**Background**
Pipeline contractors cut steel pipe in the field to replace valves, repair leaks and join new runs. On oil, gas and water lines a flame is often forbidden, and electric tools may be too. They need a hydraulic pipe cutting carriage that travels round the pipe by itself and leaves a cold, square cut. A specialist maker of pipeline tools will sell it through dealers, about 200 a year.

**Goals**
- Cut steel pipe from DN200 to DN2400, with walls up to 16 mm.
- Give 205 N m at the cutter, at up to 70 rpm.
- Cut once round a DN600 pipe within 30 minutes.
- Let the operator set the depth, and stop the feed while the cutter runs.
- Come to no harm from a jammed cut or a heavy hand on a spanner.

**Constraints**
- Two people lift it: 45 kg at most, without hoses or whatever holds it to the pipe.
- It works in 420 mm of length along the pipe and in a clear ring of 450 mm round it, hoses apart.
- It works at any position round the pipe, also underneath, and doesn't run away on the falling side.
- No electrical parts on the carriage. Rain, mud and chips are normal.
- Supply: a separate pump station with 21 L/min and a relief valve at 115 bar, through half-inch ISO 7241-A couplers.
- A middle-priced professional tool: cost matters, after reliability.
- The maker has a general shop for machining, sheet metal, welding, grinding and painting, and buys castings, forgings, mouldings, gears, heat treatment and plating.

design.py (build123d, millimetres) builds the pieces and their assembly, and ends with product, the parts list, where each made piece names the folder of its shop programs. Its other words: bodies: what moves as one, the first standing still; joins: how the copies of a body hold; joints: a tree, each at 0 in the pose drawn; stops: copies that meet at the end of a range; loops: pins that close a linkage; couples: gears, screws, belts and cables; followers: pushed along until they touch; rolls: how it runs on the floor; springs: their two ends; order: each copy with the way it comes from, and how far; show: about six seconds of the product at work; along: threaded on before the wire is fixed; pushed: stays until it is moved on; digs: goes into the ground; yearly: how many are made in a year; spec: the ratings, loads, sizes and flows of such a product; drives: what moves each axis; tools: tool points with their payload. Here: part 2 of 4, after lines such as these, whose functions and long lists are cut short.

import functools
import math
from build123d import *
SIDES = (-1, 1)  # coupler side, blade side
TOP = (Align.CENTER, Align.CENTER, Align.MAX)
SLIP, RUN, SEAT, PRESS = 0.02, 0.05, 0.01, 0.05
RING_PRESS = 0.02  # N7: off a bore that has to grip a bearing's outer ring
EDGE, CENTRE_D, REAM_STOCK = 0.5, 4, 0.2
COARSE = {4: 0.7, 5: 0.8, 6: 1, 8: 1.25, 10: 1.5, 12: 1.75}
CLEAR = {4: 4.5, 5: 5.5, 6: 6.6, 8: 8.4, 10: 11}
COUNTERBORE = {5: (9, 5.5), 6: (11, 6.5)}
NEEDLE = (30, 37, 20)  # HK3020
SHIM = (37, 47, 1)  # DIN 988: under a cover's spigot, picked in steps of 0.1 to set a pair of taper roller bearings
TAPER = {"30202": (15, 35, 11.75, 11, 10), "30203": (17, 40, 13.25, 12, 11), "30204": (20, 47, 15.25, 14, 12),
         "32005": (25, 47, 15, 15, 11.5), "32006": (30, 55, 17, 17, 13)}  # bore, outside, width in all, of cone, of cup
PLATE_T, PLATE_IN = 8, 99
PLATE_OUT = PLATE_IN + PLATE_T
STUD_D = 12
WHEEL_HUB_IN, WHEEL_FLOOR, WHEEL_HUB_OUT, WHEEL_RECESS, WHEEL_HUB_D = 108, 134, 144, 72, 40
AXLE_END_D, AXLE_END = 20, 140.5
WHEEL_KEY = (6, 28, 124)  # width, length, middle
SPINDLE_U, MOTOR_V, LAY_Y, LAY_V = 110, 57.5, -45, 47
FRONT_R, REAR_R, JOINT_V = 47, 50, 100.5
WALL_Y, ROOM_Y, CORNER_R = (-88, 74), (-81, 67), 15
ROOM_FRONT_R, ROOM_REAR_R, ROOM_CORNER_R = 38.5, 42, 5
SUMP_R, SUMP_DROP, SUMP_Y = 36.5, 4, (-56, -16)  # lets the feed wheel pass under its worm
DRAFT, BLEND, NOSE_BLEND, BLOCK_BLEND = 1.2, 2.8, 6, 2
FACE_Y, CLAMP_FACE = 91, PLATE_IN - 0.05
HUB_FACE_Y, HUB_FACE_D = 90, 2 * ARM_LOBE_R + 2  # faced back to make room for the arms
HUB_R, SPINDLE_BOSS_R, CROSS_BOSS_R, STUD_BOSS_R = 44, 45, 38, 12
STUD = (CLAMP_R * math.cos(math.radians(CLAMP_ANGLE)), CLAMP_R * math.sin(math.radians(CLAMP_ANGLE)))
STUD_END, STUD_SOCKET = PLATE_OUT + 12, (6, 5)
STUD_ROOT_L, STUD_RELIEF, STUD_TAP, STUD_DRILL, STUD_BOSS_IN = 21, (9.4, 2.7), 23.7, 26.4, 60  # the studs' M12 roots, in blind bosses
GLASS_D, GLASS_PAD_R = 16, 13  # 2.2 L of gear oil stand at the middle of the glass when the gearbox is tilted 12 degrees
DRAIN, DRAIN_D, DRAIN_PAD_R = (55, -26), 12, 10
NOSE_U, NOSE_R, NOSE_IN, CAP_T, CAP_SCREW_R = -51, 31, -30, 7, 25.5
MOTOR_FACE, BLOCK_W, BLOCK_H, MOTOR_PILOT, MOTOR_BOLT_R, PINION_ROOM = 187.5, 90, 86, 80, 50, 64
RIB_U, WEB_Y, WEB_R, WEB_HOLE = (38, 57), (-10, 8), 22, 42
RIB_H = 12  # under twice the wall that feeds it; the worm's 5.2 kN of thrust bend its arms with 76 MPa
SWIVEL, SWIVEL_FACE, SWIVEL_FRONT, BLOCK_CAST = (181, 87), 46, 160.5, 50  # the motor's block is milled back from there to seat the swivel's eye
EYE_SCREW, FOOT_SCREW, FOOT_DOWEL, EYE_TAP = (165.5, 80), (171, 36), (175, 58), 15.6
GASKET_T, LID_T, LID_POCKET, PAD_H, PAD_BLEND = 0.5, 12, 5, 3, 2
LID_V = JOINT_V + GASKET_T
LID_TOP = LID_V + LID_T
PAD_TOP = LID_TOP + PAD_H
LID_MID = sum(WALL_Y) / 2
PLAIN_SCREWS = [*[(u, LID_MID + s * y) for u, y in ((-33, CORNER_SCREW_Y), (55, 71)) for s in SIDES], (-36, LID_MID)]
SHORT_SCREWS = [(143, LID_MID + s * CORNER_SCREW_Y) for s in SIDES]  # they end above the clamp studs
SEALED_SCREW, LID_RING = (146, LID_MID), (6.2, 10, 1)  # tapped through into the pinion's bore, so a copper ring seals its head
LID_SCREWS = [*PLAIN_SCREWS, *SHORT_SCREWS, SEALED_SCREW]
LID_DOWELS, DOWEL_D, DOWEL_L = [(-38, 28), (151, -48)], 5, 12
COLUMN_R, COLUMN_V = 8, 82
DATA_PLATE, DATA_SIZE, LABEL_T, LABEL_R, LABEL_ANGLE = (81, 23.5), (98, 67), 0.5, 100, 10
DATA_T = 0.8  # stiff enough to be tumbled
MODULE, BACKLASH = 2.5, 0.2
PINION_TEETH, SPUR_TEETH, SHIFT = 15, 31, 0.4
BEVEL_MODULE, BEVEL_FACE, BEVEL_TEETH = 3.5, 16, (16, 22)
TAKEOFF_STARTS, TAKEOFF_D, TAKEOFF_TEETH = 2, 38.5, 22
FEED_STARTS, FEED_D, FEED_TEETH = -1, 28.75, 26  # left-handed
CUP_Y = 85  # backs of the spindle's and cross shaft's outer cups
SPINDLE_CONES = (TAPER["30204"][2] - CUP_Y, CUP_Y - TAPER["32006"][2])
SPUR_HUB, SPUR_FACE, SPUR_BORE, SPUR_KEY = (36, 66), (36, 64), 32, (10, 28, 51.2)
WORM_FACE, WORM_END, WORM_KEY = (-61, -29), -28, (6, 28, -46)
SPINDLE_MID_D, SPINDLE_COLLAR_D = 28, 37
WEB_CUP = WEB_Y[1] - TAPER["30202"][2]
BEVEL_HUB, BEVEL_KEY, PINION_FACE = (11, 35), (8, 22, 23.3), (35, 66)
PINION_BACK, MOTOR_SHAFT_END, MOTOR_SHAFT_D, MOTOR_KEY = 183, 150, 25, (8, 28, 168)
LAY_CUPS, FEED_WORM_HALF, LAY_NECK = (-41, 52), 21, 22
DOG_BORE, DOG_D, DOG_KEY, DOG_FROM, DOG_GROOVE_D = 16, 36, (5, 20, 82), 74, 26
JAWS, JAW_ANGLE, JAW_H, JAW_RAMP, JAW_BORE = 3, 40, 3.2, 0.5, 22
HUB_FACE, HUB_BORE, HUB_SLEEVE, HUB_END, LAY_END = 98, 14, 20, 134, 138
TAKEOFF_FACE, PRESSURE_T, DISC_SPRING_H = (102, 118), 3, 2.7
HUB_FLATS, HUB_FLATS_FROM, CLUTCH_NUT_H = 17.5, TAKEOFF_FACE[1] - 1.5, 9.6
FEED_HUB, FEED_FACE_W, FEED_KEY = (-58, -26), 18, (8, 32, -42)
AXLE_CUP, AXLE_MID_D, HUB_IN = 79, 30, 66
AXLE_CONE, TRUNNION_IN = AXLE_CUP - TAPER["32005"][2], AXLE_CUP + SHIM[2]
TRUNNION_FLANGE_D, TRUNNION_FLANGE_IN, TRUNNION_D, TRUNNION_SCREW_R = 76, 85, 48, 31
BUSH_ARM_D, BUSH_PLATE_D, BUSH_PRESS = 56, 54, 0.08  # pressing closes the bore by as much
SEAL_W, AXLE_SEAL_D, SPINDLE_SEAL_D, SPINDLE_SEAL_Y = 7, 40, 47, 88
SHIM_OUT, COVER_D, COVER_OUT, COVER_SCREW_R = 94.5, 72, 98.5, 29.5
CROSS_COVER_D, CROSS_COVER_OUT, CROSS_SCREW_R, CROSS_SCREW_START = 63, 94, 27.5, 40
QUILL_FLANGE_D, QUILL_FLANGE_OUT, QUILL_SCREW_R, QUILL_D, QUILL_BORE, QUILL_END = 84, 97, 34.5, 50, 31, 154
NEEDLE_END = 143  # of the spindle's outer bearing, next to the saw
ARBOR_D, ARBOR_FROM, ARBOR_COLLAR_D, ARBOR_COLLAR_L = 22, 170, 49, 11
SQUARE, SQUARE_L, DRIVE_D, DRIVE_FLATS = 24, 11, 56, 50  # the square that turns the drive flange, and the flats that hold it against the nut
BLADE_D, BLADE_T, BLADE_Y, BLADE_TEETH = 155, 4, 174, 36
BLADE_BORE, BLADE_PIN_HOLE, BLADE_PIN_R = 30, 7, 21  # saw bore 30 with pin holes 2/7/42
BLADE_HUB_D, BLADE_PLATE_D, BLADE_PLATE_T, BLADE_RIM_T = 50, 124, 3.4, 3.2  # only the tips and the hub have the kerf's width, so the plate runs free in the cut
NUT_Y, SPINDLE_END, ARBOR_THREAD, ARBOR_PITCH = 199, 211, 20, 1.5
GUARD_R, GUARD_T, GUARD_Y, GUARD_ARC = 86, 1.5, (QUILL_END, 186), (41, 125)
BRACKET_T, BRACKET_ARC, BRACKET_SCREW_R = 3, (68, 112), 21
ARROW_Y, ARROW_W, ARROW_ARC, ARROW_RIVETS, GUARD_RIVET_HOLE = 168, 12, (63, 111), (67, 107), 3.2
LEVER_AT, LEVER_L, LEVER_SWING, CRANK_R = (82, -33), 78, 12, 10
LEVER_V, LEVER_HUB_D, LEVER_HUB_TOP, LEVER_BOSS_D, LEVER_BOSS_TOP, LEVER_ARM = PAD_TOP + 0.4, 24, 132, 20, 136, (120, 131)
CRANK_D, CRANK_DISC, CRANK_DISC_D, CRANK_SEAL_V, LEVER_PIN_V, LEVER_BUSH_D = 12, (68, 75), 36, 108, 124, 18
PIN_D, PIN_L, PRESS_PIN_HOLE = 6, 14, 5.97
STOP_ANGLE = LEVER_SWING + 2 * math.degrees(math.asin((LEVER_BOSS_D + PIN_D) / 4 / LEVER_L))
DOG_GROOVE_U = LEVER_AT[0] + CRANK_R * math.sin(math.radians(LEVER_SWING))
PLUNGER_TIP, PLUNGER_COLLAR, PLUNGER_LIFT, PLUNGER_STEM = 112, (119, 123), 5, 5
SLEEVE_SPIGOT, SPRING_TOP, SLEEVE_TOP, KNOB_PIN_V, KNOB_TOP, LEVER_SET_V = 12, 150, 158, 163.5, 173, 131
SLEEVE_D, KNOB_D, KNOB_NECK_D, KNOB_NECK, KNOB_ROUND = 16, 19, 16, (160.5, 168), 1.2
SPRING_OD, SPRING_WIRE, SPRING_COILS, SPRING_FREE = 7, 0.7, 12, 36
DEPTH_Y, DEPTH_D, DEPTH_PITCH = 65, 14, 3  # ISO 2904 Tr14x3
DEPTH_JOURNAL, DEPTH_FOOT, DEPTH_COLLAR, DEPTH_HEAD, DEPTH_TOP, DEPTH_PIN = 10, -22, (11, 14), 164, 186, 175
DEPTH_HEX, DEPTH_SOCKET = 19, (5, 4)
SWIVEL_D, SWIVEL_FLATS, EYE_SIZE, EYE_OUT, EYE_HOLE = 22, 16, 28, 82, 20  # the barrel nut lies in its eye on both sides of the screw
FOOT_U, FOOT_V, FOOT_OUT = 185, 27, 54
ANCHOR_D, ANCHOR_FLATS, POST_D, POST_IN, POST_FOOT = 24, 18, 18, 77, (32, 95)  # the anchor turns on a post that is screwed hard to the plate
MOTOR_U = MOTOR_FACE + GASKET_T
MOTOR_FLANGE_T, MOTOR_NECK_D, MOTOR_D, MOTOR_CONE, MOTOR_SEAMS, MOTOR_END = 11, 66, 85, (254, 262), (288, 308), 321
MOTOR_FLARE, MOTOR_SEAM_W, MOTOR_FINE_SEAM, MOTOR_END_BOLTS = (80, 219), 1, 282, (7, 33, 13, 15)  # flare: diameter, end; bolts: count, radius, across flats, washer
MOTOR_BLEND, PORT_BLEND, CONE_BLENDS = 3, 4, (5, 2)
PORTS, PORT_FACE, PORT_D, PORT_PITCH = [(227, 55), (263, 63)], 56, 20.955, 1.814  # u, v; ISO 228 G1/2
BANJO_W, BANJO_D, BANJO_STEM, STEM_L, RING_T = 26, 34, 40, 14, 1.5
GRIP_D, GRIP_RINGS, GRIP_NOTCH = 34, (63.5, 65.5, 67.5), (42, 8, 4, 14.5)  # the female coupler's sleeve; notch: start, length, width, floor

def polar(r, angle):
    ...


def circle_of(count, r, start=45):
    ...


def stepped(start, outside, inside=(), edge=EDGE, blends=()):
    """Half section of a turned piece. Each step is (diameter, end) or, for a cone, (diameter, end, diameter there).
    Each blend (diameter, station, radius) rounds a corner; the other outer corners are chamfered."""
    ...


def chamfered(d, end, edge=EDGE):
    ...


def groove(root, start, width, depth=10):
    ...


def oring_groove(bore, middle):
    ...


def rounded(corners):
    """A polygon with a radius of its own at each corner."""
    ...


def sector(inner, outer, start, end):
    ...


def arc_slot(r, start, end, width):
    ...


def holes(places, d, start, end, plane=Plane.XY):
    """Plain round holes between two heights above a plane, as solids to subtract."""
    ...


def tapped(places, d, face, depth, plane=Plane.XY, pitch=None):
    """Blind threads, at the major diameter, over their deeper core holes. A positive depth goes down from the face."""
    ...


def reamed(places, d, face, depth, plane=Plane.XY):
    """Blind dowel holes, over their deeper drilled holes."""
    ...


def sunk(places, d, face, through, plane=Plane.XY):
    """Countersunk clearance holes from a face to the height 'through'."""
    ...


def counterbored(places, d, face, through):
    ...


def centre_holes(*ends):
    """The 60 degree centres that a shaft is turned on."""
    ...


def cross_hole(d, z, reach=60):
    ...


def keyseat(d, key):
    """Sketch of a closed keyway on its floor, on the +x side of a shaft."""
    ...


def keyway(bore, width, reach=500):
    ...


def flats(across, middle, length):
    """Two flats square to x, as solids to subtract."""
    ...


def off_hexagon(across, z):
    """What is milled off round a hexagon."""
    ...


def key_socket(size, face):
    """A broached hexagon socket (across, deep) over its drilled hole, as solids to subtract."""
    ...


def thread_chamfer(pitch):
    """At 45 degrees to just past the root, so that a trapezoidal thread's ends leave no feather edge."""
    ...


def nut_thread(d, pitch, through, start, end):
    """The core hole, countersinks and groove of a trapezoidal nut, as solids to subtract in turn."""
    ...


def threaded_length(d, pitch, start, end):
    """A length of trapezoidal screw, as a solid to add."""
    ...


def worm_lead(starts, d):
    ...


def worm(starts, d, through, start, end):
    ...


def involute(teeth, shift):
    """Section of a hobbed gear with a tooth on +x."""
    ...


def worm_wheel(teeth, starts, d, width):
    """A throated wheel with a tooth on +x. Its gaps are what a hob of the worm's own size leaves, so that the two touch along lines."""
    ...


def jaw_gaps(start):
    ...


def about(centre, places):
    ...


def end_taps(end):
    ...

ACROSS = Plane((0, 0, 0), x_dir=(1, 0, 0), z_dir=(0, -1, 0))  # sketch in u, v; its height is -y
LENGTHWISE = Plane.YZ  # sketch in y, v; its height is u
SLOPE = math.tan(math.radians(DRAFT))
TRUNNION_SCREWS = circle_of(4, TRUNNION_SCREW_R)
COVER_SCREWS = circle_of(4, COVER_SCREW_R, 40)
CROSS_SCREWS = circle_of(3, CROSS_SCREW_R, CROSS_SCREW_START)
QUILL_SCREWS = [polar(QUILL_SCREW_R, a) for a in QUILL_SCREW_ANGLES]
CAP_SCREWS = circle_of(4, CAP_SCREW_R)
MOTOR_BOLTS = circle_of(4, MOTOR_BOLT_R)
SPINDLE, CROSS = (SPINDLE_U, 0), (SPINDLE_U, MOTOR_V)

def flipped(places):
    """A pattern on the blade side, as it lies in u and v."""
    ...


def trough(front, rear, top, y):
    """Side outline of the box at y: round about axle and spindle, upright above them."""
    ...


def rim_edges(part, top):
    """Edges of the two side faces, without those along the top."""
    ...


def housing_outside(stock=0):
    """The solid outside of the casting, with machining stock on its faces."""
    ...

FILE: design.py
def housing_room(top=JOINT_V):
    """The cored inside, round the rib, the web, the bearing bosses and the screw columns."""
    with BuildPart() as room:
        extrude(trough(ROOM_FRONT_R, ROOM_REAR_R, top, ROOM_Y[0]), ROOM_Y[1] - ROOM_Y[0], dir=(0, 1, 0))
        fillet(rim_edges(room.part, top), ROOM_CORNER_R)
        add(holes([(0, -SUMP_DROP)], 2 * SUMP_R, -SUMP_Y[0], -SUMP_Y[1], ACROSS))
        for s, wall in zip(SIDES, WALL_Y):
            add(holes([(0, 0)], 2 * ROOM_FRONT_R + 4, -s * HUB_IN, -wall, ACROSS), mode=Mode.SUBTRACT)
            add(holes([STUD], 2 * STUD_BOSS_R, -s * STUD_BOSS_IN, -wall, ACROSS), mode=Mode.SUBTRACT)
        add(holes([SPINDLE], 2 * COVER_SCREW_R + 10, CUP_Y - TAPER["30204"][4] + 1, -WALL_Y[0], ACROSS), mode=Mode.SUBTRACT)
        add(holes([(LAY_Y, LAY_V)], 2 * NOSE_R, NOSE_U, NOSE_IN, LENGTHWISE)[0] - holes([(0, 0)], 2 * ROOM_FRONT_R - 3, 0, -WALL_Y[0], ACROSS), mode=Mode.SUBTRACT)
        with BuildSketch(LENGTHWISE.offset(RIB_U[0])):  # rib with the worm shaft's rear seat
            with Locations((LAY_Y, LAY_V)):
                Circle(26)
            with Locations((WALL_Y[0], LAY_V)):
                Rectangle(WEB_Y[1] - WALL_Y[0], RIB_H, align=(Align.MIN, Align.CENTER))
        extrude(amount=RIB_U[1] - RIB_U[0], mode=Mode.SUBTRACT)
        with BuildSketch(ACROSS.offset(-WEB_Y[1])):  # web with the cross shaft's inner seat
            Polygon((RIB_U[0], -REAR_R), (SPINDLE_U + REAR_R, -REAR_R), (SPINDLE_U + REAR_R, 22), (SPINDLE_U + WEB_R - 4, 26),
                    (SPINDLE_U + WEB_R - 4, LAY_V + 12), (RIB_U[0], LAY_V + 12), align=None)
        extrude(amount=8, mode=Mode.SUBTRACT)
        fillet([e for e in room.edges(Select.NEW) if e.bounding_box().size.Y < 0.01 and e.center().Z < 10], BLEND)
        add(holes([CROSS], 2 * WEB_R, -WEB_Y[1], -WEB_Y[0], ACROSS), mode=Mode.SUBTRACT)
        for u, y in LID_SCREWS + LID_DOWELS:
            to_wall = (0, math.copysign(10, y)) if abs(y - LID_MID) > 60 else (math.copysign(10, u), 0)
            with BuildSketch(Plane.XY.offset(COLUMN_V)):
                SlotCenterPoint((u + to_wall[0], y + to_wall[1]), (u, y), 2 * COLUMN_R)
                if abs(y - LID_MID) > 60 and abs(u - 55) > 60:
                    SlotCenterPoint((u + math.copysign(10, u), y), (u, y), 2 * COLUMN_R)
            extrude(amount=top - COLUMN_V, mode=Mode.SUBTRACT)
    return room.part


def axle_bores(side):
    return [((0, 0), d, side * FACE_Y, side * end) for d, end in ((HUB_FACE_D, HUB_FACE_Y), (TRUNNION_FLANGE_D + 0.5, TRUNNION_FLANGE_IN), (TAPER["32005"][1], HUB_IN - 1))]


# Bores along y: place, diameter, from, to
SIDE_BORES = {
    -1: [*axle_bores(-1), (SPINDLE, TAPER["30204"][1], -FACE_Y, -71)],
    1: [*axle_bores(1), (SPINDLE, TAPER["32006"][1], FACE_Y, ROOM_Y[1] - 1),
        (CROSS, TAPER["32005"][1], FACE_Y, ROOM_Y[1] - 1), (CROSS, TAPER["30202"][1], WEB_Y[1], WEB_CUP), (CROSS, 29, WEB_Y[1], WEB_Y[0] - 1),
        (SPINDLE, WEB_HOLE, WEB_Y[1], WEB_Y[0])]}
# Threads along y: places, diameter, face, depth
SIDE_TAPS = {
    -1: [(TRUNNION_SCREWS, 5, -TRUNNION_FLANGE_IN, 12.5), (about(SPINDLE, COVER_SCREWS), 5, -FACE_Y, 10)],
    1: [(TRUNNION_SCREWS, 5, TRUNNION_FLANGE_IN, 12.5), (about(SPINDLE, flipped(QUILL_SCREWS)), 6, FACE_Y, 12), (about(CROSS, flipped(CROSS_SCREWS)), 4, FACE_Y, 10.5),
        ([EYE_SCREW, FOOT_SCREW], 6, SWIVEL_FACE, EYE_TAP)]}
PLUG_PITCH = 1.5
LAY_SHOULDER_D, PILOT_DEPTH = 34, 4
LID_TAPS = [(PLAIN_SCREWS, 11.7), (SHORT_SCREWS, 9.7), ([SEALED_SCREW], 13.7)]  # the short one on the coupler side runs out into the stud's blind hole
CAP_TAP, MOTOR_TAP, DOWEL_DEPTH = 10.5, 16, 7


def make_housing():
    with BuildPart() as housing:
        add(housing_outside())
        add(housing_room(JOINT_V + 1), mode=Mode.SUBTRACT)
        with Locations((SWIVEL_FRONT, SWIVEL_FACE, 0)):
            Box(BLOCK_W, 10, 2 * JOINT_V, align=Align.MIN, mode=Mode.SUBTRACT)
        for s in SIDES:
            for d, depth in ((STUD_D, STUD_TAP), (STUD_D - COARSE[STUD_D], STUD_DRILL)):
                add(holes([STUD], d, -s * FACE_Y, -s * (FACE_Y - depth), ACROSS), mode=Mode.SUBTRACT)
            for place, d, start, end in SIDE_BORES[s]:
                add(holes([place], d, -start, -end, ACROSS), mode=Mode.SUBTRACT)
            for places, d, face, depth in SIDE_TAPS[s]:
                add(tapped(places, d, -face, -s * depth, ACROSS), mode=Mode.SUBTRACT)
        add(holes([CROSS], GLASS_D, FACE_Y, -ROOM_Y[0] - 1, ACROSS) + holes([DRAIN], DRAIN_D, FACE_Y, -ROOM_Y[0] - 3, ACROSS), mode=Mode.SUBTRACT)
        add(reamed([FOOT_DOWEL], PIN_D, -SWIVEL_FACE, -DOWEL_DEPTH, ACROSS), mode=Mode.SUBTRACT)
        lay, motor = (LAY_Y, LAY_V), (0, MOTOR_V)
        for place, d, start, end in [(lay, TAPER["30203"][1], NOSE_U, NOSE_IN + 1), (lay, TAPER["30203"][1], RIB_U[0] - 1, LAY_CUPS[1]), (lay, LAY_SHOULDER_D, RIB_U[0], RIB_U[1] + 1),
                                     (motor, MOTOR_PILOT, MOTOR_FACE, MOTOR_FACE - PILOT_DEPTH), (motor, PINION_ROOM, MOTOR_FACE, SPINDLE_U + WEB_R + 4)]:
            add(holes([place], d, start, end, LENGTHWISE), mode=Mode.SUBTRACT)
        add(tapped(about(lay, CAP_SCREWS), 4, NOSE_U, -CAP_TAP, LENGTHWISE) + tapped(about(motor, MOTOR_BOLTS), 10, MOTOR_FACE, MOTOR_TAP, LENGTHWISE), mode=Mode.SUBTRACT)
        for places, depth in LID_TAPS:
            add(tapped(places, 6, JOINT_V, depth), mode=Mode.SUBTRACT)
        add(reamed(LID_DOWELS, DOWEL_D, JOINT_V, DOWEL_DEPTH), mode=Mode.SUBTRACT)
    return housing.part


STUD_ROOT = (FACE_Y - STUD_ROOT_L, FACE_Y - STUD_RELIEF[1])


def make_clamp_stud():
    """Two locked nuts run it in to 55 N m, with high-strength threadlocker; its collar then stays down on the boss under 95 N m of bending.
    The clamp nut squeezes the side plate against that collar, so that none of its pull goes into the casting."""
    with BuildPart() as stud:
        revolve(stepped(STUD_ROOT[0], [(STUD_D - 2, STUD_ROOT[0] + 1, STUD_D), (STUD_D, STUD_ROOT[1]), (STUD_RELIEF[0], FACE_Y), (2 * STUD_BOSS_R, CLAMP_FACE),
                                       *chamfered(STUD_D, STUD_END, 1)], edge=0.4), Axis.Z)
        add(key_socket(STUD_SOCKET, STUD_END), mode=Mode.SUBTRACT)
    return stud.part


def lid_outline():
    ends = [(-FRONT_R + SLOPE * abs(y - LAY_Y), SPINDLE_U + REAR_R - SLOPE * abs(y - LAY_Y), y) for y in (WALL_Y[0], LAY_Y, WALL_Y[1])]
    radii = (CORNER_R, 300, CORNER_R)
    return rounded([(rear, y, r) for (_, rear, y), r in zip(ends, radii)] + [(front, y, r) for (front, _, y), r in zip(ends, radii)][::-1])


def lid_opening():
    with BuildSketch() as opening:
        with Locations((55, LID_MID)):
            RectangleRounded(162, 122, 10)
    return opening.sketch


def lever_pad():
    return Pos(*LEVER_AT) * arc_slot(LEVER_L, 180 - STOP_ANGLE, 180 + STOP_ANGLE, 14)


def by_lever(r, angle):
    return about(LEVER_AT, [polar(r, 180 + s * angle) for s in SIDES])


DATA_RIVETS = about(DATA_PLATE, [(a * (DATA_SIZE[0] / 2 - 3), b * (DATA_SIZE[1] / 2 - 3)) for a in SIDES for b in SIDES])
LABEL_RIVETS = by_lever(LABEL_R, LABEL_ANGLE)
LEVER_BOSS_R, LID_EDGE_R, STOP_DEPTH, RIVET_D, RIVET_DEPTH, LID_DOWEL_DEPTH = 15, 3, 6, 2, 5, 6
LID_SEAT = LID_TOP - COUNTERBORE[6][1]
RING_SEAT = LID_SEAT - LID_RING[2]


def make_lid():
    with BuildPart() as lid:
        extrude(Pos(0, 0, LID_V) * lid_outline(), LID_T, dir=(0, 0, 1))
        fillet(lid.edges().group_by(Axis.Z)[-1], LID_EDGE_R)
        extrude(Pos(0, 0, LID_TOP) * lever_pad(), PAD_H, dir=(0, 0, 1))
        add(holes([LEVER_AT], 2 * LEVER_BOSS_R, LID_TOP, PAD_TOP))
        fillet([edge for wire in lid.faces().filter_by(Plane.XY).group_by(Axis.Z)[-2][0].inner_wires() for edge in wire.edges()], PAD_BLEND)
        extrude(Pos(0, 0, LID_V) * lid_opening(), LID_POCKET, mode=Mode.SUBTRACT)
        add(holes([LEVER_AT], LEVER_BUSH_D, LID_V, PAD_TOP), mode=Mode.SUBTRACT)
        add(counterbored(LID_SCREWS, 6, LID_TOP, LID_V), mode=Mode.SUBTRACT)
        add(holes([SEALED_SCREW], COUNTERBORE[6][0], LID_TOP, RING_SEAT), mode=Mode.SUBTRACT)
        add(holes(LID_DOWELS, DOWEL_D + 0.1, LID_V, LID_V + LID_DOWEL_DEPTH), mode=Mode.SUBTRACT)
        add(holes(by_lever(LEVER_L, LEVER_SWING), PIN_D + 0.2, PAD_TOP, PLUNGER_TIP - 1), mode=Mode.SUBTRACT)
        add(reamed(by_lever(LEVER_L, STOP_ANGLE), PIN_D, PAD_TOP, STOP_DEPTH), mode=Mode.SUBTRACT)
        add(holes(DATA_RIVETS + LABEL_RIVETS, RIVET_D, LID_TOP, LID_TOP - RIVET_DEPTH), mode=Mode.SUBTRACT)
    return lid.part


def make_lid_gasket():
    with BuildPart() as gasket:
        extrude(lid_outline(), GASKET_T, dir=(0, 0, 1))
        extrude(lid_opening(), GASKET_T, mode=Mode.SUBTRACT)
        add(holes(LID_SCREWS, CLEAR[6], 0, GASKET_T) + holes(LID_DOWELS, DOWEL_D + 0.5, 0, GASKET_T), mode=Mode.SUBTRACT)
    return gasket.part


def make_motor_gasket():
    with BuildPart() as gasket:
        with BuildSketch():
            RectangleRounded(BLOCK_H, BLOCK_W, 6)
            Circle(MOTOR_PILOT / 2 + 0.25, mode=Mode.SUBTRACT)
        extrude(amount=GASKET_T)
        add(holes(MOTOR_BOLTS, CLEAR[10], 0, GASKET_T), mode=Mode.SUBTRACT)
    return gasket.part


def make_data_plate():
    with BuildPart() as plate:
        with BuildSketch():
            with Locations(DATA_PLATE):
                RectangleRounded(*DATA_SIZE, 1.5)
        extrude(amount=DATA_T)
        add(holes(DATA_RIVETS, RIVET_D + 0.3, 0, DATA_T), mode=Mode.SUBTRACT)
    return plate.part


def make_lever_plate():
    with BuildPart() as plate:
        extrude(Pos(*LEVER_AT) * arc_slot(LABEL_R, 180 - LABEL_ANGLE, 180 + LABEL_ANGLE, 10), LABEL_T, dir=(0, 0, 1))
        add(holes(LABEL_RIVETS, RIVET_D + 0.3, 0, LABEL_T), mode=Mode.SUBTRACT)
    return plate.part


# ---------------------------------------------------------------- cutter drive

SPIGOT_Y = CUP_Y + SHIM[2]
COVER_RING_Y, COVER_RECESS = (SPIGOT_Y + FACE_Y) / 2, (39, 2)


def make_pinion_shaft():
    cone = CUP_Y - TAPER["32005"][2]
    with BuildPart() as shaft:
        revolve(stepped(WEB_CUP + 0.75, [(15 + SEAT, BEVEL_HUB[0] + 0.5), (25 - SLIP, PINION_FACE[0]), (31, cone), (25 + SEAT, CUP_Y - 0.5)]), Axis.Z)
        extrude(Pos(0, 0, PINION_FACE[0]) * involute(PINION_TEETH, SHIFT), PINION_FACE[1] - PINION_FACE[0])
        extrude(keyseat(25, BEVEL_KEY), 5, mode=Mode.SUBTRACT)
    return shaft.part


def make_bevel_spacer():
    with BuildPart() as spacer:
        revolve(stepped(WEB_Y[1], [(30, BEVEL_HUB[0])], [(15.1, BEVEL_HUB[0])], edge=0.3), Axis.Z)
    return spacer.part


COVER_NOTCH, COVER_NOTCH_D = (STUD[0] - CROSS[0], CROSS[1] - STUD[1]), 2 * STUD_BOSS_R + 0.6  # room for the clamp stud's collar


def make_cross_cover():
    bore = TAPER["32005"][1]
    with BuildPart() as cover:
        revolve(stepped(SPIGOT_Y, [(bore - RUN, FACE_Y), (CROSS_COVER_D, CROSS_COVER_OUT)], [(COVER_RECESS[0], SPIGOT_Y + COVER_RECESS[1]), (0, CROSS_COVER_OUT)]), Axis.Z)
        revolve(oring_groove(bore, COVER_RING_Y), Axis.Z, mode=Mode.SUBTRACT)
        add(holes(CROSS_SCREWS, CLEAR[4], FACE_Y, CROSS_COVER_OUT) + holes([COVER_NOTCH], COVER_NOTCH_D, FACE_Y, CROSS_COVER_OUT), mode=Mode.SUBTRACT)
    return cover.part


SPINDLE_KEYS = [(20, WORM_KEY), (SPUR_BORE, SPUR_KEY)]
DRIVE_FROM = ARBOR_FROM - SQUARE_L
SQUARE_FROM, ARBOR_THREAD_FROM = DRIVE_FROM - 0.5, NUT_Y - 6


def make_spindle():
    with BuildPart() as spindle:
        revolve(stepped(1.25 - CUP_Y, [(20 + SEAT, WORM_END + 0.5), (SPINDLE_MID_D, SPUR_HUB[0] + 0.5), (SPUR_BORE - SLIP, SPUR_HUB[1]), (SPINDLE_COLLAR_D, SPINDLE_CONES[1]),
                                       (30 + SEAT, CUP_Y), (30 - SLIP, ARBOR_FROM), (ARBOR_D - SLIP, ARBOR_THREAD_FROM), (ARBOR_THREAD, SPINDLE_END)]), Axis.Z)
        for d, key in SPINDLE_KEYS:
            extrude(keyseat(d, key), 6, mode=Mode.SUBTRACT)
        add([Rot(0, 0, a) * side for a in (0, 90) for side in flats(SQUARE, ARBOR_FROM, 2 * (ARBOR_FROM - SQUARE_FROM))], mode=Mode.SUBTRACT)
        add(centre_holes(1.25 - CUP_Y, SPINDLE_END), mode=Mode.SUBTRACT)
    return spindle.part


def make_spur_wheel():
    with BuildPart() as wheel:
        extrude(Pos(0, 0, SPUR_FACE[0]) * involute(SPUR_TEETH, -SHIFT), SPUR_FACE[1] - SPUR_FACE[0])
        add(holes([(0, 0)], 40, *SPUR_FACE), mode=Mode.SUBTRACT)
        revolve(stepped(SPUR_HUB[0], [(48, SPUR_HUB[1])], [(SPUR_BORE, SPUR_HUB[1])]), Axis.Z)
        add(keyway(SPUR_BORE, SPUR_KEY[0]), mode=Mode.SUBTRACT)
    return wheel.part


def make_spindle_spacer():
    with BuildPart() as spacer:
        revolve(stepped(WORM_END, [(32, SPUR_HUB[0] - 3), (SPINDLE_COLLAR_D, SPUR_HUB[0])], [(SPINDLE_MID_D + 0.2, SPUR_HUB[0])], edge=0.3), Axis.Z)
    return spacer.part


def make_shim_ring():
    with BuildPart() as ring:
        revolve(stepped(FACE_Y, [(2 * SPINDLE_BOSS_R, SHIM_OUT)], [(TAPER["30204"][1] + 0.2, SHIM_OUT)]), Axis.Z)
        add(holes(COVER_SCREWS, CLEAR[5], FACE_Y, SHIM_OUT), mode=Mode.SUBTRACT)
    return ring.part


def make_spindle_cover():
    bore = TAPER["30204"][1]
    with BuildPart() as cover:
        revolve(stepped(SPIGOT_Y, [(bore - RUN, SHIM_OUT), (COVER_D, COVER_OUT)], [(COVER_RECESS[0], SPIGOT_Y + COVER_RECESS[1]), (0, COVER_OUT)]), Axis.Z)
        revolve(oring_groove(bore, COVER_RING_Y), Axis.Z, mode=Mode.SUBTRACT)
        add(sunk(COVER_SCREWS, 5, COVER_OUT, SHIM_OUT), mode=Mode.SUBTRACT)
    return cover.part


BRACKET_SCREWS = circle_of(3, BRACKET_SCREW_R, 90)
BRACKET_TAP = 8.2


def make_spindle_nose():
    bore = TAPER["32006"][1]
    with BuildPart() as nose:
        revolve(stepped(CUP_Y, [(bore - RUN, FACE_Y), (QUILL_FLANGE_D, QUILL_FLANGE_OUT), (QUILL_D, QUILL_END)],
                        [(SPINDLE_SEAL_D, SPINDLE_SEAL_Y + SEAL_W), (NEEDLE[1] + 2, NEEDLE_END - NEEDLE[2]), (NEEDLE[1] - RING_PRESS, NEEDLE_END), (QUILL_BORE, QUILL_END)]), Axis.Z)
        revolve(oring_groove(bore, COVER_RING_Y), Axis.Z, mode=Mode.SUBTRACT)
        add(sunk(QUILL_SCREWS, 6, QUILL_FLANGE_OUT, FACE_Y), mode=Mode.SUBTRACT)
        add(holes([(0, -MOTOR_V)], CROSS_COVER_D + 1, FACE_Y, QUILL_FLANGE_OUT), mode=Mode.SUBTRACT)  # room for the cross shaft's cover
        add(tapped(BRACKET_SCREWS, 4, QUILL_END, BRACKET_TAP), mode=Mode.SUBTRACT)
    return nose.part


DRIVE_PINS = circle_of(2, BLADE_PIN_R, 0)
DRIVE_END = BLADE_Y + BLADE_T - 0.5


def square_socket():
    with BuildSketch() as socket:
        RectangleRounded(SQUARE + RUN, SQUARE + RUN, 2.8)
    return socket.sketch


def drive_flange_section():
    return stepped(DRIVE_FROM, [(DRIVE_D, BLADE_Y), (BLADE_BORE - SLIP, DRIVE_END)], [(ARBOR_D, DRIVE_END)])


def make_drive_flange():
    """It sits on the spindle's square, centres the saw and turns it by two pins."""
    with BuildPart() as flange:
        revolve(drive_flange_section(), Axis.Z)
        extrude(Pos(0, 0, DRIVE_FROM) * square_socket(), SQUARE_L, mode=Mode.SUBTRACT)
        add([Rot(0, 0, 90) * side for side in flats(DRIVE_FLATS, DRIVE_FROM, 2 * SQUARE_L)], mode=Mode.SUBTRACT)
        add(holes(DRIVE_PINS, PRESS_PIN_HOLE, DRIVE_FROM, BLADE_Y), mode=Mode.SUBTRACT)
    return flange.part


def make_blade_collar():
    with BuildPart() as collar:
        revolve(stepped(0, [(ARBOR_COLLAR_D, ARBOR_COLLAR_L)], [(ARBOR_D, ARBOR_COLLAR_L)]), Axis.Z)
    return collar.part


def make_cone_washer():
    start = BLADE_Y + BLADE_T + ARBOR_COLLAR_L
    with BuildPart() as washer:
        revolve(stepped(start, [(ARBOR_COLLAR_D, start + 2.5), (ARBOR_COLLAR_D, NUT_Y, 34)], [(ARBOR_D, NUT_Y)]), Axis.Z)
    return washer.part


def rivet_holes():
    return [Solid.make_cylinder(GUARD_RIVET_HOLE / 2, 10, Plane((*polar(GUARD_R - 5, -a), ARROW_Y), z_dir=(*polar(1, -a), 0))) for a in ARROW_RIVETS]


def make_guard():
    with BuildPart() as guard:
        extrude(Pos(0, 0, GUARD_Y[0]) * sector(GUARD_R - GUARD_T, GUARD_R, -GUARD_ARC[1], -GUARD_ARC[0]), GUARD_Y[1] - GUARD_Y[0], dir=(0, 0, 1))
        add(rivet_holes(), mode=Mode.SUBTRACT)
    return guard.part


def make_arrow_plate():
    with BuildPart() as plate:
        extrude(Pos(0, 0, ARROW_Y - ARROW_W / 2) * sector(GUARD_R, GUARD_R + LABEL_T, -ARROW_ARC[1], -ARROW_ARC[0]), ARROW_W, dir=(0, 0, 1))
        add(rivet_holes(), mode=Mode.SUBTRACT)
    return plate.part


def make_guard_bracket():
    with BuildPart() as bracket:
        with BuildSketch():
            Circle(QUILL_D / 2 + 3)
            add(sector(QUILL_D / 2, GUARD_R - GUARD_T, -BRACKET_ARC[1], -BRACKET_ARC[0]))
            Circle(QUILL_BORE / 2, mode=Mode.SUBTRACT)
        extrude(amount=BRACKET_T)
        add(sunk(BRACKET_SCREWS, 4, BRACKET_T, 0), mode=Mode.SUBTRACT)
    return bracket.part


# ---------------------------------------------------------------- feed drive

TAKEOFF_GROOVE = LAY_Y + worm_lead(TAKEOFF_STARTS, TAKEOFF_D) / 4  # the groove lies under a tooth of the wheel
LAY_CONES = (LAY_CUPS[0] + TAPER["30203"][2], LAY_CUPS[1] - TAPER["30203"][2])
DOG_TRAVEL = 2 * (DOG_GROOVE_U - LEVER_AT[0])
CLIP_D, CLIP_W, CLIP_AT = 12, 1.35, HUB_END + 0.1  # DIN 6799, behind the hub
DOG_CLIP_D, DOG_CLIP_W, DOG_CLIP_T = 15.2, 1.1, 1  # DIN 471, for a shaft of 16: a shallow groove, where the takeoff wheel bends the shaft
DOG_CLIP_BACK, DOG_CLIP_LUG, DOG_CLIP_GAP, DOG_CLIP_EYE = 2.2, (3.4, 3.7), 3.3, 1.7  # lug: width, height
DOG_CLIP_AT = DOG_FROM - DOG_TRAVEL - DOG_CLIP_W - 0.3  # ahead of the dog, which so stays under the crank pin while the lid is off
CLIP_GROOVES = [(DOG_CLIP_D, DOG_CLIP_AT, DOG_CLIP_W), (CLIP_D, CLIP_AT, CLIP_W)]


def takeoff_worm_section():
    return stepped(SPINDLE_CONES[0], [(31, WORM_END)], [(20, WORM_END)], edge=0.4)


def make_takeoff_worm():
    with BuildPart() as sleeve:
        add(worm(TAKEOFF_STARTS, TAKEOFF_D, TAKEOFF_GROOVE, *WORM_FACE))
        add(holes([(0, 0)], 28, *WORM_FACE), mode=Mode.SUBTRACT)
        revolve(takeoff_worm_section(), Axis.Z)
        add(keyway(20, WORM_KEY[0]), mode=Mode.SUBTRACT)
    return sleeve.part


def make_clutch_hub():
    with BuildPart() as hub:
        revolve(stepped(HUB_FACE - JAW_H, [(DOG_D, HUB_FACE), (40, TAKEOFF_FACE[0]), (HUB_SLEEVE - RUN, TAKEOFF_FACE[1] + PRESSURE_T), (HUB_SLEEVE, HUB_END)],
                        [(JAW_BORE, HUB_FACE), (HUB_BORE, HUB_END)], edge=0.3), Axis.Z)
        for gap in jaw_gaps(HUB_FACE - JAW_H):
            extrude(gap, JAW_H, dir=(0, 0, 1), mode=Mode.SUBTRACT)
        chamfer(hub.edges().group_by(Axis.Z)[0].filter_by(GeomType.LINE), JAW_RAMP)
        add([Rot(0, 0, 90) * side for side in flats(HUB_FLATS, HUB_END, 2 * (HUB_END - HUB_FLATS_FROM))], mode=Mode.SUBTRACT)
    return hub.part


def make_pressure_plate():
    """The hub's flats keep it from turning, so a slipping wheel can't drag the nut round."""
    with BuildSketch() as opening:
        Circle(HUB_SLEEVE / 2 + 0.2)
        Rectangle(2 * HUB_SLEEVE, HUB_FLATS + 0.3, mode=Mode.INTERSECT)
    with BuildPart() as plate:
        with BuildSketch():
            Circle(21)
            add(opening.sketch, mode=Mode.SUBTRACT)
        extrude(amount=PRESSURE_T)
    return plate.part


DOG_FACE = HUB_FACE - JAW_H - 0.2


def make_dog():
    with BuildPart() as dog:
        revolve(stepped(DOG_FROM, [(DOG_D - 2 * EDGE, DOG_FROM + EDGE, DOG_D), (DOG_D, DOG_FACE + JAW_H)],
                        [(DOG_BORE + 2 * EDGE, DOG_FROM + EDGE, DOG_BORE), (DOG_BORE, DOG_FACE), (JAW_BORE, DOG_FACE + JAW_H)], edge=0), Axis.Z)
        revolve(groove(DOG_GROOVE_D, DOG_GROOVE_U - PIN_D / 2 - 0.1, PIN_D + 0.2), Axis.Z, mode=Mode.SUBTRACT)
        for gap in jaw_gaps(DOG_FACE):
            extrude(gap, JAW_H, dir=(0, 0, 1), mode=Mode.SUBTRACT)
        chamfer(dog.edges().group_by(Axis.Z)[-1].filter_by(GeomType.LINE), JAW_RAMP)
        add([Rot(0, 0, a) * keyway(DOG_BORE, DOG_KEY[0]) for a in (0, 180)], mode=Mode.SUBTRACT)  # two keys, so that the bore isn't pressed on the shaft
    return dog.part

def worm_shaft_blank():
    with BuildPart() as shaft:
        revolve(stepped(LAY_CUPS[0] + 1.5, [(17 + SEAT, LAY_CONES[0]), (LAY_NECK, LAY_CONES[1]), (17 + SEAT, LAY_CUPS[1]), (DOG_BORE - RUN, HUB_FACE - 0.1), (HUB_BORE - RUN, LAY_END)], edge=0.4), Axis.Z)
        for d, start, width in CLIP_GROOVES:
            revolve(groove(d, start, width), Axis.Z, mode=Mode.SUBTRACT)
    return shaft.part


def make_worm_shaft():
    with BuildPart() as shaft:
        add(worm_shaft_blank())
        for a in (0, 180):
            extrude(Rot(0, 0, a) * keyseat(DOG_BORE, DOG_KEY), 5, mode=Mode.SUBTRACT)
        add(worm(FEED_STARTS, FEED_D, 0, -FEED_WORM_HALF, FEED_WORM_HALF))
    return shaft.part


PUSHER_FROM, PUSHER_RECESS = NOSE_U + 2, (32, 1.5)
PUSHER_RING_U = (PUSHER_FROM + LAY_CUPS[0]) / 2


def make_bearing_pusher():
    bore = TAPER["30203"][1]
    with BuildPart() as pusher:
        revolve(stepped(PUSHER_FROM, [(bore - RUN, LAY_CUPS[0])], [(0, LAY_CUPS[0] - PUSHER_RECESS[1]), (PUSHER_RECESS[0], LAY_CUPS[0])]), Axis.Z)
        revolve(oring_groove(bore, PUSHER_RING_U), Axis.Z, mode=Mode.SUBTRACT)
    return pusher.part


def make_nose_cap():
    with BuildPart() as cap:
        revolve(stepped(NOSE_U - CAP_T, [(2 * NOSE_R, NOSE_U), (TAPER["30203"][1] - RUN, NOSE_U + 1.5)], edge=0.3, blends=[(2 * NOSE_R, NOSE_U - CAP_T, 1)]), Axis.Z)
        add(holes([(0, 0)], 8, NOSE_U - CAP_T, NOSE_U + 2), mode=Mode.SUBTRACT)
        add(sunk(CAP_SCREWS, 4, NOSE_U - CAP_T, NOSE_U), mode=Mode.SUBTRACT)
    return cap.part


def make_axle_spacer():
    with BuildPart() as spacer:
        revolve(stepped(-AXLE_CONE, [(31.5, FEED_HUB[0])], [(25.1, FEED_HUB[0])], edge=0.3), Axis.Z)
    return spacer.part


FRONT_AXLE_KEYS = [(AXLE_END_D, (*WHEEL_KEY[:2], -WHEEL_KEY[2])), (25, FEED_KEY), (AXLE_END_D, WHEEL_KEY)]


def make_front_axle():
    with BuildPart() as axle:
        revolve(stepped(-AXLE_END, [(AXLE_END_D - SLIP, -WHEEL_HUB_IN), (25 - SLIP, -AXLE_CUP), (25, FEED_HUB[1]), (AXLE_MID_D, AXLE_CONE), (25 + SEAT, AXLE_CUP),
                                    (25 - SLIP, WHEEL_HUB_IN), (AXLE_END_D - SLIP, AXLE_END)]), Axis.Z)
        for d, key in FRONT_AXLE_KEYS:
            extrude(keyseat(d, key), 6, mode=Mode.SUBTRACT)
        add(end_taps(AXLE_END), mode=Mode.SUBTRACT)
    return axle.part


TRUNNION_RING_Y = (TRUNNION_IN + TRUNNION_FLANGE_IN) / 2


def make_trunnion():
    bore = TAPER["32005"][1]
    with BuildPart() as trunnion:
        revolve(stepped(TRUNNION_IN, [(bore - RUN, TRUNNION_FLANGE_IN), (TRUNNION_FLANGE_D, HUB_FACE_Y), (TRUNNION_D - BUSH_PRESS - RUN, PLATE_OUT)],
                        [(40, TRUNNION_IN + 1), (28, PLATE_OUT - SEAL_W), (AXLE_SEAL_D, PLATE_OUT)], edge=0.4), Axis.Z)
        revolve(oring_groove(bore, TRUNNION_RING_Y), Axis.Z, mode=Mode.SUBTRACT)
        add(sunk(TRUNNION_SCREWS, 5, HUB_FACE_Y, TRUNNION_FLANGE_IN), mode=Mode.SUBTRACT)
    return trunnion.part


# ---------------------------------------------------------------- feed lever

def lever_outline():
    with BuildSketch() as outline:
        Circle(LEVER_HUB_D / 2)
        with Locations((LEVER_L, 0)):
            Circle(LEVER_BOSS_D / 2)
        Polygon((0, -9), (LEVER_L, -7), (LEVER_L, 7), (0, 9), align=None)
        fillet([v for v in outline.vertices() if abs(v.Y) > 1], 5)
    return outline.sketch


def make_lever():
    with BuildPart() as lever:
        extrude(Pos(0, 0, LEVER_ARM[0]) * lever_outline(), LEVER_ARM[1] - LEVER_ARM[0], dir=(0, 0, 1))
        add(holes([(0, 0)], LEVER_HUB_D, LEVER_V, LEVER_HUB_TOP) + holes([(LEVER_L, 0)], LEVER_BOSS_D, LEVER_V, LEVER_BOSS_TOP))
        add(holes([(0, 0)], CRANK_D, LEVER_V, LEVER_HUB_TOP) + holes([(LEVER_L, 0)], SLEEVE_SPIGOT, LEVER_V, LEVER_BOSS_TOP), mode=Mode.SUBTRACT)
        add(holes([(0, LEVER_PIN_V)], 4, -LEVER_HUB_D, LEVER_HUB_D, Plane.XZ) + holes([(LEVER_L, LEVER_SET_V)], 4, 0, LEVER_BOSS_D, Plane.XZ), mode=Mode.SUBTRACT)
    return lever.part


def make_crank_shaft():
    with BuildPart() as crank:
        revolve(stepped(CRANK_DISC[0], [(CRANK_DISC_D, CRANK_DISC[1]), (CRANK_D - RUN, LEVER_HUB_TOP - 2)]), Axis.Z)
        revolve(oring_groove(CRANK_D, CRANK_SEAL_V), Axis.Z, mode=Mode.SUBTRACT)
        add(holes([(CRANK_R, 0)], PRESS_PIN_HOLE, *CRANK_DISC), mode=Mode.SUBTRACT)
        add(cross_hole(4, LEVER_PIN_V), mode=Mode.SUBTRACT)
    return crank.part


def make_lever_bush():
    seat = LID_V + LID_POCKET
    with BuildPart() as bush:
        revolve(stepped(CRANK_DISC[1] + 0.1, [(LEVER_BUSH_D, seat - 4), (24, seat), (LEVER_BUSH_D + PRESS, LEVER_V - 0.1)], [(CRANK_D, LEVER_V - 0.1)], edge=0.4), Axis.Z)
    return bush.part


def make_plunger_sleeve():
    with BuildPart() as sleeve:
        revolve(stepped(LEVER_V + 0.6, [(SLEEVE_SPIGOT - SLIP, LEVER_BOSS_TOP), (SLEEVE_D - 2, LEVER_BOSS_TOP + 2, SLEEVE_D), *chamfered(SLEEVE_D, SLEEVE_TOP)],
                        [(9, PLUNGER_COLLAR[1] + PLUNGER_LIFT), (7.5, SPRING_TOP), (PLUNGER_STEM, SLEEVE_TOP)], edge=0), Axis.Z)
    return sleeve.part


def make_plunger():
    with BuildPart() as plunger:
        revolve(stepped(PLUNGER_TIP, [(PIN_D, PLUNGER_COLLAR[0]), (8.85, PLUNGER_COLLAR[1]), (PLUNGER_STEM - 0.08, KNOB_TOP - 5)], edge=0.4), Axis.Z)
        add(cross_hole(2, KNOB_PIN_V), mode=Mode.SUBTRACT)
    return plunger.part


def make_plunger_spring():
    with BuildPart() as spring:
        revolve(stepped(0, [(SPRING_OD, SPRING_TOP - PLUNGER_COLLAR[1])], [(SPRING_OD - 2 * SPRING_WIRE, SPRING_TOP - PLUNGER_COLLAR[1])], edge=0), Axis.Z)
    return spring.part


def make_knob():
    with BuildPart() as knob:
        revolve(stepped(SLEEVE_TOP, [(KNOB_D - 1, KNOB_NECK[0]), (KNOB_D - 1, KNOB_NECK[0] + 1, KNOB_NECK_D), (KNOB_NECK_D, KNOB_NECK[1] - 1.5), (KNOB_NECK_D, KNOB_NECK[1], KNOB_D), (KNOB_D, KNOB_TOP)],
                        [(PLUNGER_STEM, KNOB_TOP - 4), (0, KNOB_TOP)], blends=[(KNOB_D, KNOB_TOP, KNOB_ROUND)]), Axis.Z)
        add(cross_hole(2, KNOB_PIN_V), mode=Mode.SUBTRACT)
    return knob.part


# ---------------------------------------------------------------- depth screw

DEPTH_THREAD = (DEPTH_COLLAR[1] + DEPTH_PITCH, DEPTH_HEAD)
DEPTH_SHOULDER = -ANCHOR_FLATS / 2 - 0.1


def depth_screw_section(shank):
    """shank: the steps along the thread."""
    relief = DEPTH_D - 2 * thread_chamfer(DEPTH_PITCH)
    return stepped(DEPTH_FOOT, [(6.4, DEPTH_FOOT + 0.8, 8), (8, DEPTH_SHOULDER - 2), (6.2, DEPTH_SHOULDER), (DEPTH_JOURNAL - RUN, DEPTH_COLLAR[0]), (15, DEPTH_COLLAR[1]),
                                (relief, DEPTH_THREAD[0]), *shank, *chamfered(DEPTH_JOURNAL - SLIP, DEPTH_TOP)], edge=0)


def make_depth_screw():
    with BuildPart() as screw:
        revolve(depth_screw_section([(DEPTH_JOURNAL, DEPTH_HEAD)]), Axis.Z)
        add([cross_hole(3, DEPTH_PIN), *key_socket(DEPTH_SOCKET, DEPTH_TOP)], mode=Mode.SUBTRACT)
        add(threaded_length(DEPTH_D, DEPTH_PITCH, *DEPTH_THREAD))
    return screw.part


def depth_head_section():
    crest = DEPTH_HEX / math.cos(math.pi / 6) + 0.3
    return stepped(DEPTH_HEAD, [(24, DEPTH_HEAD + 4), (crest, DEPTH_TOP - 1.5), (crest, DEPTH_TOP, DEPTH_HEX - 1)], [(DEPTH_JOURNAL, DEPTH_TOP)], edge=0.3)


def make_depth_head():
    with BuildPart() as head:
        revolve(depth_head_section(), Axis.Z)
        extrude(Rot(0, 0, 30) * off_hexagon(DEPTH_HEX, DEPTH_HEAD + 4), DEPTH_TOP, mode=Mode.SUBTRACT)
        add(cross_hole(3, DEPTH_PIN), mode=Mode.SUBTRACT)
    return head.part


def swivel_section():
    return stepped(SWIVEL_FACE + 0.1, [(SWIVEL_D - RUN, EYE_OUT)])


def make_swivel_nut():
    with BuildPart() as nut:
        revolve(swivel_section(), Axis.Z)
        add(flats(SWIVEL_FLATS, DEPTH_Y, EYE_HOLE), mode=Mode.SUBTRACT)
        for turn in nut_thread(DEPTH_D, DEPTH_PITCH, DEPTH_PITCH / 3, -SWIVEL_FLATS / 2, SWIVEL_FLATS / 2):
            add(Pos(0, 0, DEPTH_Y) * Plane.YZ.location * turn, mode=Mode.SUBTRACT)
    return nut.part


EYE_V = (SWIVEL[1] - EYE_SIZE / 2, SWIVEL[1] + EYE_SIZE / 2)
EYE_U = SWIVEL[0] + EYE_SIZE / 2


def eye_outline():
    """In u and v: the eye with its foot."""
    return rounded([(SWIVEL_FRONT, FOOT_V, 3), (FOOT_U, FOOT_V, 8), (FOOT_U, EYE_V[0], 7), (EYE_U, EYE_V[0], 2), (EYE_U, EYE_V[1], 10), (SWIVEL_FRONT, EYE_V[1], 3)])


def make_swivel_eye():
    with BuildPart() as eye:
        extrude(ACROSS.offset(-SWIVEL_FACE) * eye_outline(), EYE_OUT - SWIVEL_FACE, dir=(0, 1, 0))
        with Locations((SWIVEL_FRONT, FOOT_OUT, EYE_V[0])):
            Box(2 * EYE_SIZE, EYE_OUT, EYE_V[0], align=(Align.MIN, Align.MIN, Align.MAX), mode=Mode.SUBTRACT)
        for place, d in ((SWIVEL, SWIVEL_D), (EYE_SCREW, CLEAR[6]), (FOOT_DOWEL, PIN_D + SLIP)):
            add(holes([place], d, -SWIVEL_FACE, -EYE_OUT, ACROSS), mode=Mode.SUBTRACT)
        add(sunk([FOOT_SCREW], 6, -FOOT_OUT, -SWIVEL_FACE, ACROSS), mode=Mode.SUBTRACT)
        add(holes([(SWIVEL[0], DEPTH_Y)], EYE_HOLE, *EYE_V), mode=Mode.SUBTRACT)
    return eye.part


ANCHOR_END, ANCHOR_FLAT_L, POST_TAP = POST_FOOT[1] - 0.1, 21, 16


def anchor_section():
    return stepped(DEPTH_Y - 10, [(ANCHOR_D, ANCHOR_END)], [(0, POST_IN - 0.5), (POST_D, ANCHOR_END)])


def make_screw_anchor():
    with BuildPart() as anchor:
        revolve(anchor_section(), Axis.Z)
        add(flats(ANCHOR_FLATS, DEPTH_Y, ANCHOR_FLAT_L), mode=Mode.SUBTRACT)
        add(cross_hole(DEPTH_JOURNAL, DEPTH_Y), mode=Mode.SUBTRACT)
    return anchor.part


def make_anchor_post():
    with BuildPart() as post:
        revolve(stepped(POST_IN, [(POST_D - RUN, POST_FOOT[1]), (POST_FOOT[0], PLATE_IN)]), Axis.Z)
        add(tapped([(0, 0)], 8, PLATE_IN, POST_TAP), mode=Mode.SUBTRACT)
    return post.part


# ---------------------------------------------------------------- bought units

def port_plane(u, v):
    """On the motor, whose x is v and whose y points to the coupler side."""
    return Plane((v - MOTOR_V, PORT_FACE, u), x_dir=(1, 0, 0), z_dir=(0, 1, 0))


def make_motor():
    with BuildPart() as motor:
        revolve(stepped(MOTOR_U - 3.5, [(MOTOR_PILOT - RUN, MOTOR_U), (MOTOR_FLARE[0], MOTOR_FLARE[1], MOTOR_NECK_D), (MOTOR_NECK_D, MOTOR_CONE[0]),
                                        (MOTOR_NECK_D, MOTOR_CONE[1], MOTOR_D), (MOTOR_D, MOTOR_END)], [(MOTOR_SHAFT_D, MOTOR_U + 30), (0, MOTOR_END)],
                        blends=[(MOTOR_NECK_D, MOTOR_CONE[0], CONE_BLENDS[0]), (MOTOR_D, MOTOR_CONE[1], CONE_BLENDS[1]), (MOTOR_D, MOTOR_END, MOTOR_BLEND)]), Axis.Z)
        for u, width in [*[(u, MOTOR_SEAM_W) for u in MOTOR_SEAMS], (MOTOR_FINE_SEAM, MOTOR_SEAM_W / 2)]:
            revolve(groove(MOTOR_D - 2 * width, u - width / 2, width), Axis.Z, mode=Mode.SUBTRACT)
        with BuildSketch(Plane.XY.offset(MOTOR_U)):
            RectangleRounded(BLOCK_H, BLOCK_W, 6)
            Circle(15, mode=Mode.SUBTRACT)
        extrude(amount=MOTOR_FLANGE_T)
        fillet(motor.edges(Select.NEW).sort_by(Axis.Z)[-1], MOTOR_BLEND)
        add(holes(MOTOR_BOLTS, CLEAR[10], MOTOR_U, MOTOR_U + MOTOR_FLANGE_T), mode=Mode.SUBTRACT)
        with BuildSketch(port_plane(245, MOTOR_V + 1.5)):
            RectangleRounded(38, 70, 8)
        extrude(amount=-32)
        fillet(motor.edges(Select.NEW), PORT_BLEND)
        count, reach, across_flats, washer = MOTOR_END_BOLTS
        for x, y in circle_of(count, reach, 0):
            add([*holes([(x, y)], washer, MOTOR_END - 1, MOTOR_END + 1.5), Pos(x, y, MOTOR_END + 1.5) * nut_blank(across_flats, 5.5)])
        for port in PORTS:
            add(holes([(0, 0)], PORT_D, 0, -17, port_plane(*port)) + holes([(0, 0)], 10, 0, -40, port_plane(*port)), mode=Mode.SUBTRACT)
        add(holes([(1.5, 20)], 10, PORTS[0][0], PORTS[1][0]), mode=Mode.SUBTRACT)
    return motor.part


def make_motor_shaft():
    with BuildPart() as shaft:
        revolve(stepped(MOTOR_SHAFT_END, [(MOTOR_SHAFT_D, PINION_BACK + 1), (MOTOR_SHAFT_D - RUN, MOTOR_U + 30)]), Axis.Z)
        extrude(keyseat(MOTOR_SHAFT_D, MOTOR_KEY), 5, mode=Mode.SUBTRACT)
    return shaft.part


def bevel_gear(teeth, mate, hub_d, front, back, bore):
    """A stock straight bevel gear with a tooth on +x; the apex of its cones is the origin."""
    angle, length = math.atan(teeth / mate), BEVEL_MODULE * math.hypot(teeth, mate) / 2
    pitch, inner = length * math.tan(angle), 1 - BEVEL_FACE / length  # pitch: radius on the back cone
    base, root, tip = pitch * math.cos(math.radians(20)), pitch - 1.25 * BEVEL_MODULE, pitch + BEVEL_MODULE

    def on_back(r):
        return Vector(r * math.cos(angle), length / math.cos(angle) - r * math.sin(angle))

    def flank(r, side):
        roll = math.acos(min(base / r, 1))
        half = (math.pi * BEVEL_MODULE / 2 + BACKLASH) / 2 / pitch - 0.0149 + math.tan(roll) - roll
        middle = on_back(r * math.cos(half))
        return Vector(middle.X, side * r * math.sin(half), middle.Y)

    radii = [root + (tip + 0.6 - root) * k / 5 for k in range(6)]
    outline = [flank(r, -1) for r in radii] + [flank(r, 1) for r in radii[::-1]]
    gap = Solid.make_loft([Wire.make_polygon([p * scale for p in outline]) for scale in (1.02, inner - 0.04)], ruled=True)
    toe, rim = on_back(root - 1) * inner, on_back(root - 3)
    with BuildPart() as gear:
        with BuildSketch(Plane.XZ):
            Polygon((bore / 2, front), (toe.X - 0.2, front), *[(p.X, p.Y) for p in (toe, on_back(tip) * inner, on_back(tip), rim)], (hub_d / 2, rim.Y), (hub_d / 2, back), (bore / 2, back), align=None)
        revolve(axis=Axis.Z)
        add([Rot(0, 0, 360 * (k + 0.5) / teeth) * gap for k in range(teeth)], mode=Mode.SUBTRACT)
    return gear.part


PINION_HUB_D, PINION_SET_U = 42, MOTOR_KEY[2]


def make_bevel_pinion():
    """Bore and keyway stop behind the teeth, which stand on solid metal; the shaft's end takes the thrust."""
    floor, back = MOTOR_SHAFT_END - SPINDLE_U, PINION_BACK - SPINDLE_U
    with BuildPart() as pinion:
        add(bevel_gear(*BEVEL_TEETH, PINION_HUB_D, 26.5, back, 10))
        add([*holes([(0, 0)], MOTOR_SHAFT_D, floor, back), Pos(0, 0, back) * keyway(MOTOR_SHAFT_D, MOTOR_KEY[0], 2 * (back - floor - 2))], mode=Mode.SUBTRACT)
        add(holes([(0, PINION_SET_U - SPINDLE_U)], 5, 0, PINION_HUB_D, Plane.YZ), mode=Mode.SUBTRACT)
    return pinion.part


def make_bevel_wheel():
    with BuildPart() as wheel:
        add(bevel_gear(*BEVEL_TEETH[::-1], 42, *BEVEL_HUB, 25))
        add(keyway(25, BEVEL_KEY[0]), mode=Mode.SUBTRACT)
    return wheel.part


def make_takeoff_wheel():
    with BuildPart() as wheel:
        add(Pos(0, 0, sum(TAKEOFF_FACE) / 2) * worm_wheel(TAKEOFF_TEETH, TAKEOFF_STARTS, TAKEOFF_D, TAKEOFF_FACE[1] - TAKEOFF_FACE[0]))
        add(holes([(0, 0)], HUB_SLEEVE, *TAKEOFF_FACE), mode=Mode.SUBTRACT)
        chamfer(wheel.edges().filter_by(GeomType.CIRCLE).filter_by(lambda e: abs(e.radius - HUB_SLEEVE / 2) < 0.01), EDGE)
    return wheel.part


def make_feed_wheel():  # its flanks bear about 400 MPa at the rated cut, and 460 when the clutch slips
    with BuildPart() as wheel:
        add(Pos(0, 0, LAY_Y) * worm_wheel(FEED_TEETH, FEED_STARTS, FEED_D, FEED_FACE_W))
        add(holes([(0, 0)], 36, *FEED_HUB), mode=Mode.SUBTRACT)
        revolve(stepped(FEED_HUB[0], [(44, FEED_HUB[1])], [(25, FEED_HUB[1])], edge=1), Axis.Z)
        add(keyway(25, FEED_KEY[0]), mode=Mode.SUBTRACT)
    return wheel.part


def make_blade():
    r, step = BLADE_D / 2, 360 / BLADE_TEETH
    tooth = [(r, 0), (r - 1.5, -0.55 * step), (r - 7.5, -0.74 * step), (r - 9, -0.92 * step), (r - 8, -1.1 * step), (r - 6, -1.08 * step)]
    with BuildPart() as blade:
        with BuildSketch(Plane.XY.offset(BLADE_T / 2)):
            Polygon(*[polar(radius, a - k * step) for k in range(BLADE_TEETH) for radius, a in tooth][::-1], align=None)
        extrude(amount=BLADE_RIM_T / 2, both=True)
        with Locations((0, 0, BLADE_T / 2)):
            Cylinder(BLADE_PLATE_D / 2, BLADE_PLATE_T)
            Cylinder(BLADE_HUB_D / 2, BLADE_T)
        with BuildSketch():  # carbide tips, with rake and clearance
            with PolarLocations(0, BLADE_TEETH):
                Polygon((r, 0), (r - 6, -0.9), (r - 6, -3), (r - 0.5, -2.4), align=None)
        extrude(amount=BLADE_T)
        add(holes([(0, 0)], BLADE_BORE, 0, BLADE_T) + holes(DRIVE_PINS, BLADE_PIN_HOLE, 0, BLADE_T), mode=Mode.SUBTRACT)
    return blade.part


def make_banjo():
    with BuildPart() as banjo:
        Sphere(BANJO_D / 2 + 1.5)
        Cylinder(BANJO_D / 2, BANJO_W, mode=Mode.INTERSECT)
        revolve(Rot(0, 90, 0) * stepped(12, [(16, BANJO_STEM - 6), (26, BANJO_STEM), (PORT_D, BANJO_STEM + STEM_L)]), Axis.X)
        Cylinder(PORT_D / 2 + 0.1, BANJO_W, mode=Mode.SUBTRACT)
        Cylinder(13, 10, mode=Mode.SUBTRACT)
        add(holes([(0, 0)], 9, 0, BANJO_STEM + STEM_L, Plane.YZ), mode=Mode.SUBTRACT)
    return banjo.part


BANJO_BOLT_L = 43


def make_banjo_bolt():
    with BuildPart() as bolt:
        add(Rot(0, 0, 30) * nut_blank(27, 10))  # a flat toward the rear bearing housing, which a corner would all but touch
        Cylinder(PORT_D / 2, BANJO_BOLT_L, align=TOP)
        add([*holes([(0, 0)], 12, -8, -BANJO_BOLT_L), cross_hole(8, -RING_T - BANJO_W / 2)], mode=Mode.SUBTRACT)
    return bolt.part


def coupler(steps, inside):
    with BuildPart() as half:
        add(nut_blank(27, 26))
        revolve(stepped(25, steps), Axis.Z)
        revolve(stepped(0, [(PORT_D, 14), *inside], edge=0), Axis.Z, mode=Mode.SUBTRACT)
    return half.part


def make_male_coupler():
    return coupler([(26, 42), (26, 47, 20.5), (20.5, 53), (17.5, 58), (20.5, 64)], [(10, 64)])


def make_female_coupler():
    start, length, width, floor = GRIP_NOTCH
    with BuildPart() as half:
        add(coupler([(29, start), (33, 47), (31, 62), (GRIP_D, 70), (29, 73)], [(10, 48), (20.6, 73)]))
        for z in GRIP_RINGS:
            revolve(groove(GRIP_D - 1, z, 0.8), Axis.Z, mode=Mode.SUBTRACT)
        with BuildSketch(Plane.YZ.offset(-floor)):  # the sleeve slides back only when this notch faces its lock pin
            with Locations((0, start)):
                SlotOverall(2 * length, width, rotation=90)
        extrude(amount=-width, mode=Mode.SUBTRACT)
        add(holes([(0, start - width / 2)], width - 1, 1 - floor, -floor - 1.5, Plane.YZ))
    return half.part


def make_sight_glass():
    with BuildPart() as glass:
        revolve(stepped(-9, [(GLASS_D, 0), (24, 5)], [(10, 1), (0, 3.5), (15, 5)], edge=0.8), Axis.Z)
    return glass.part
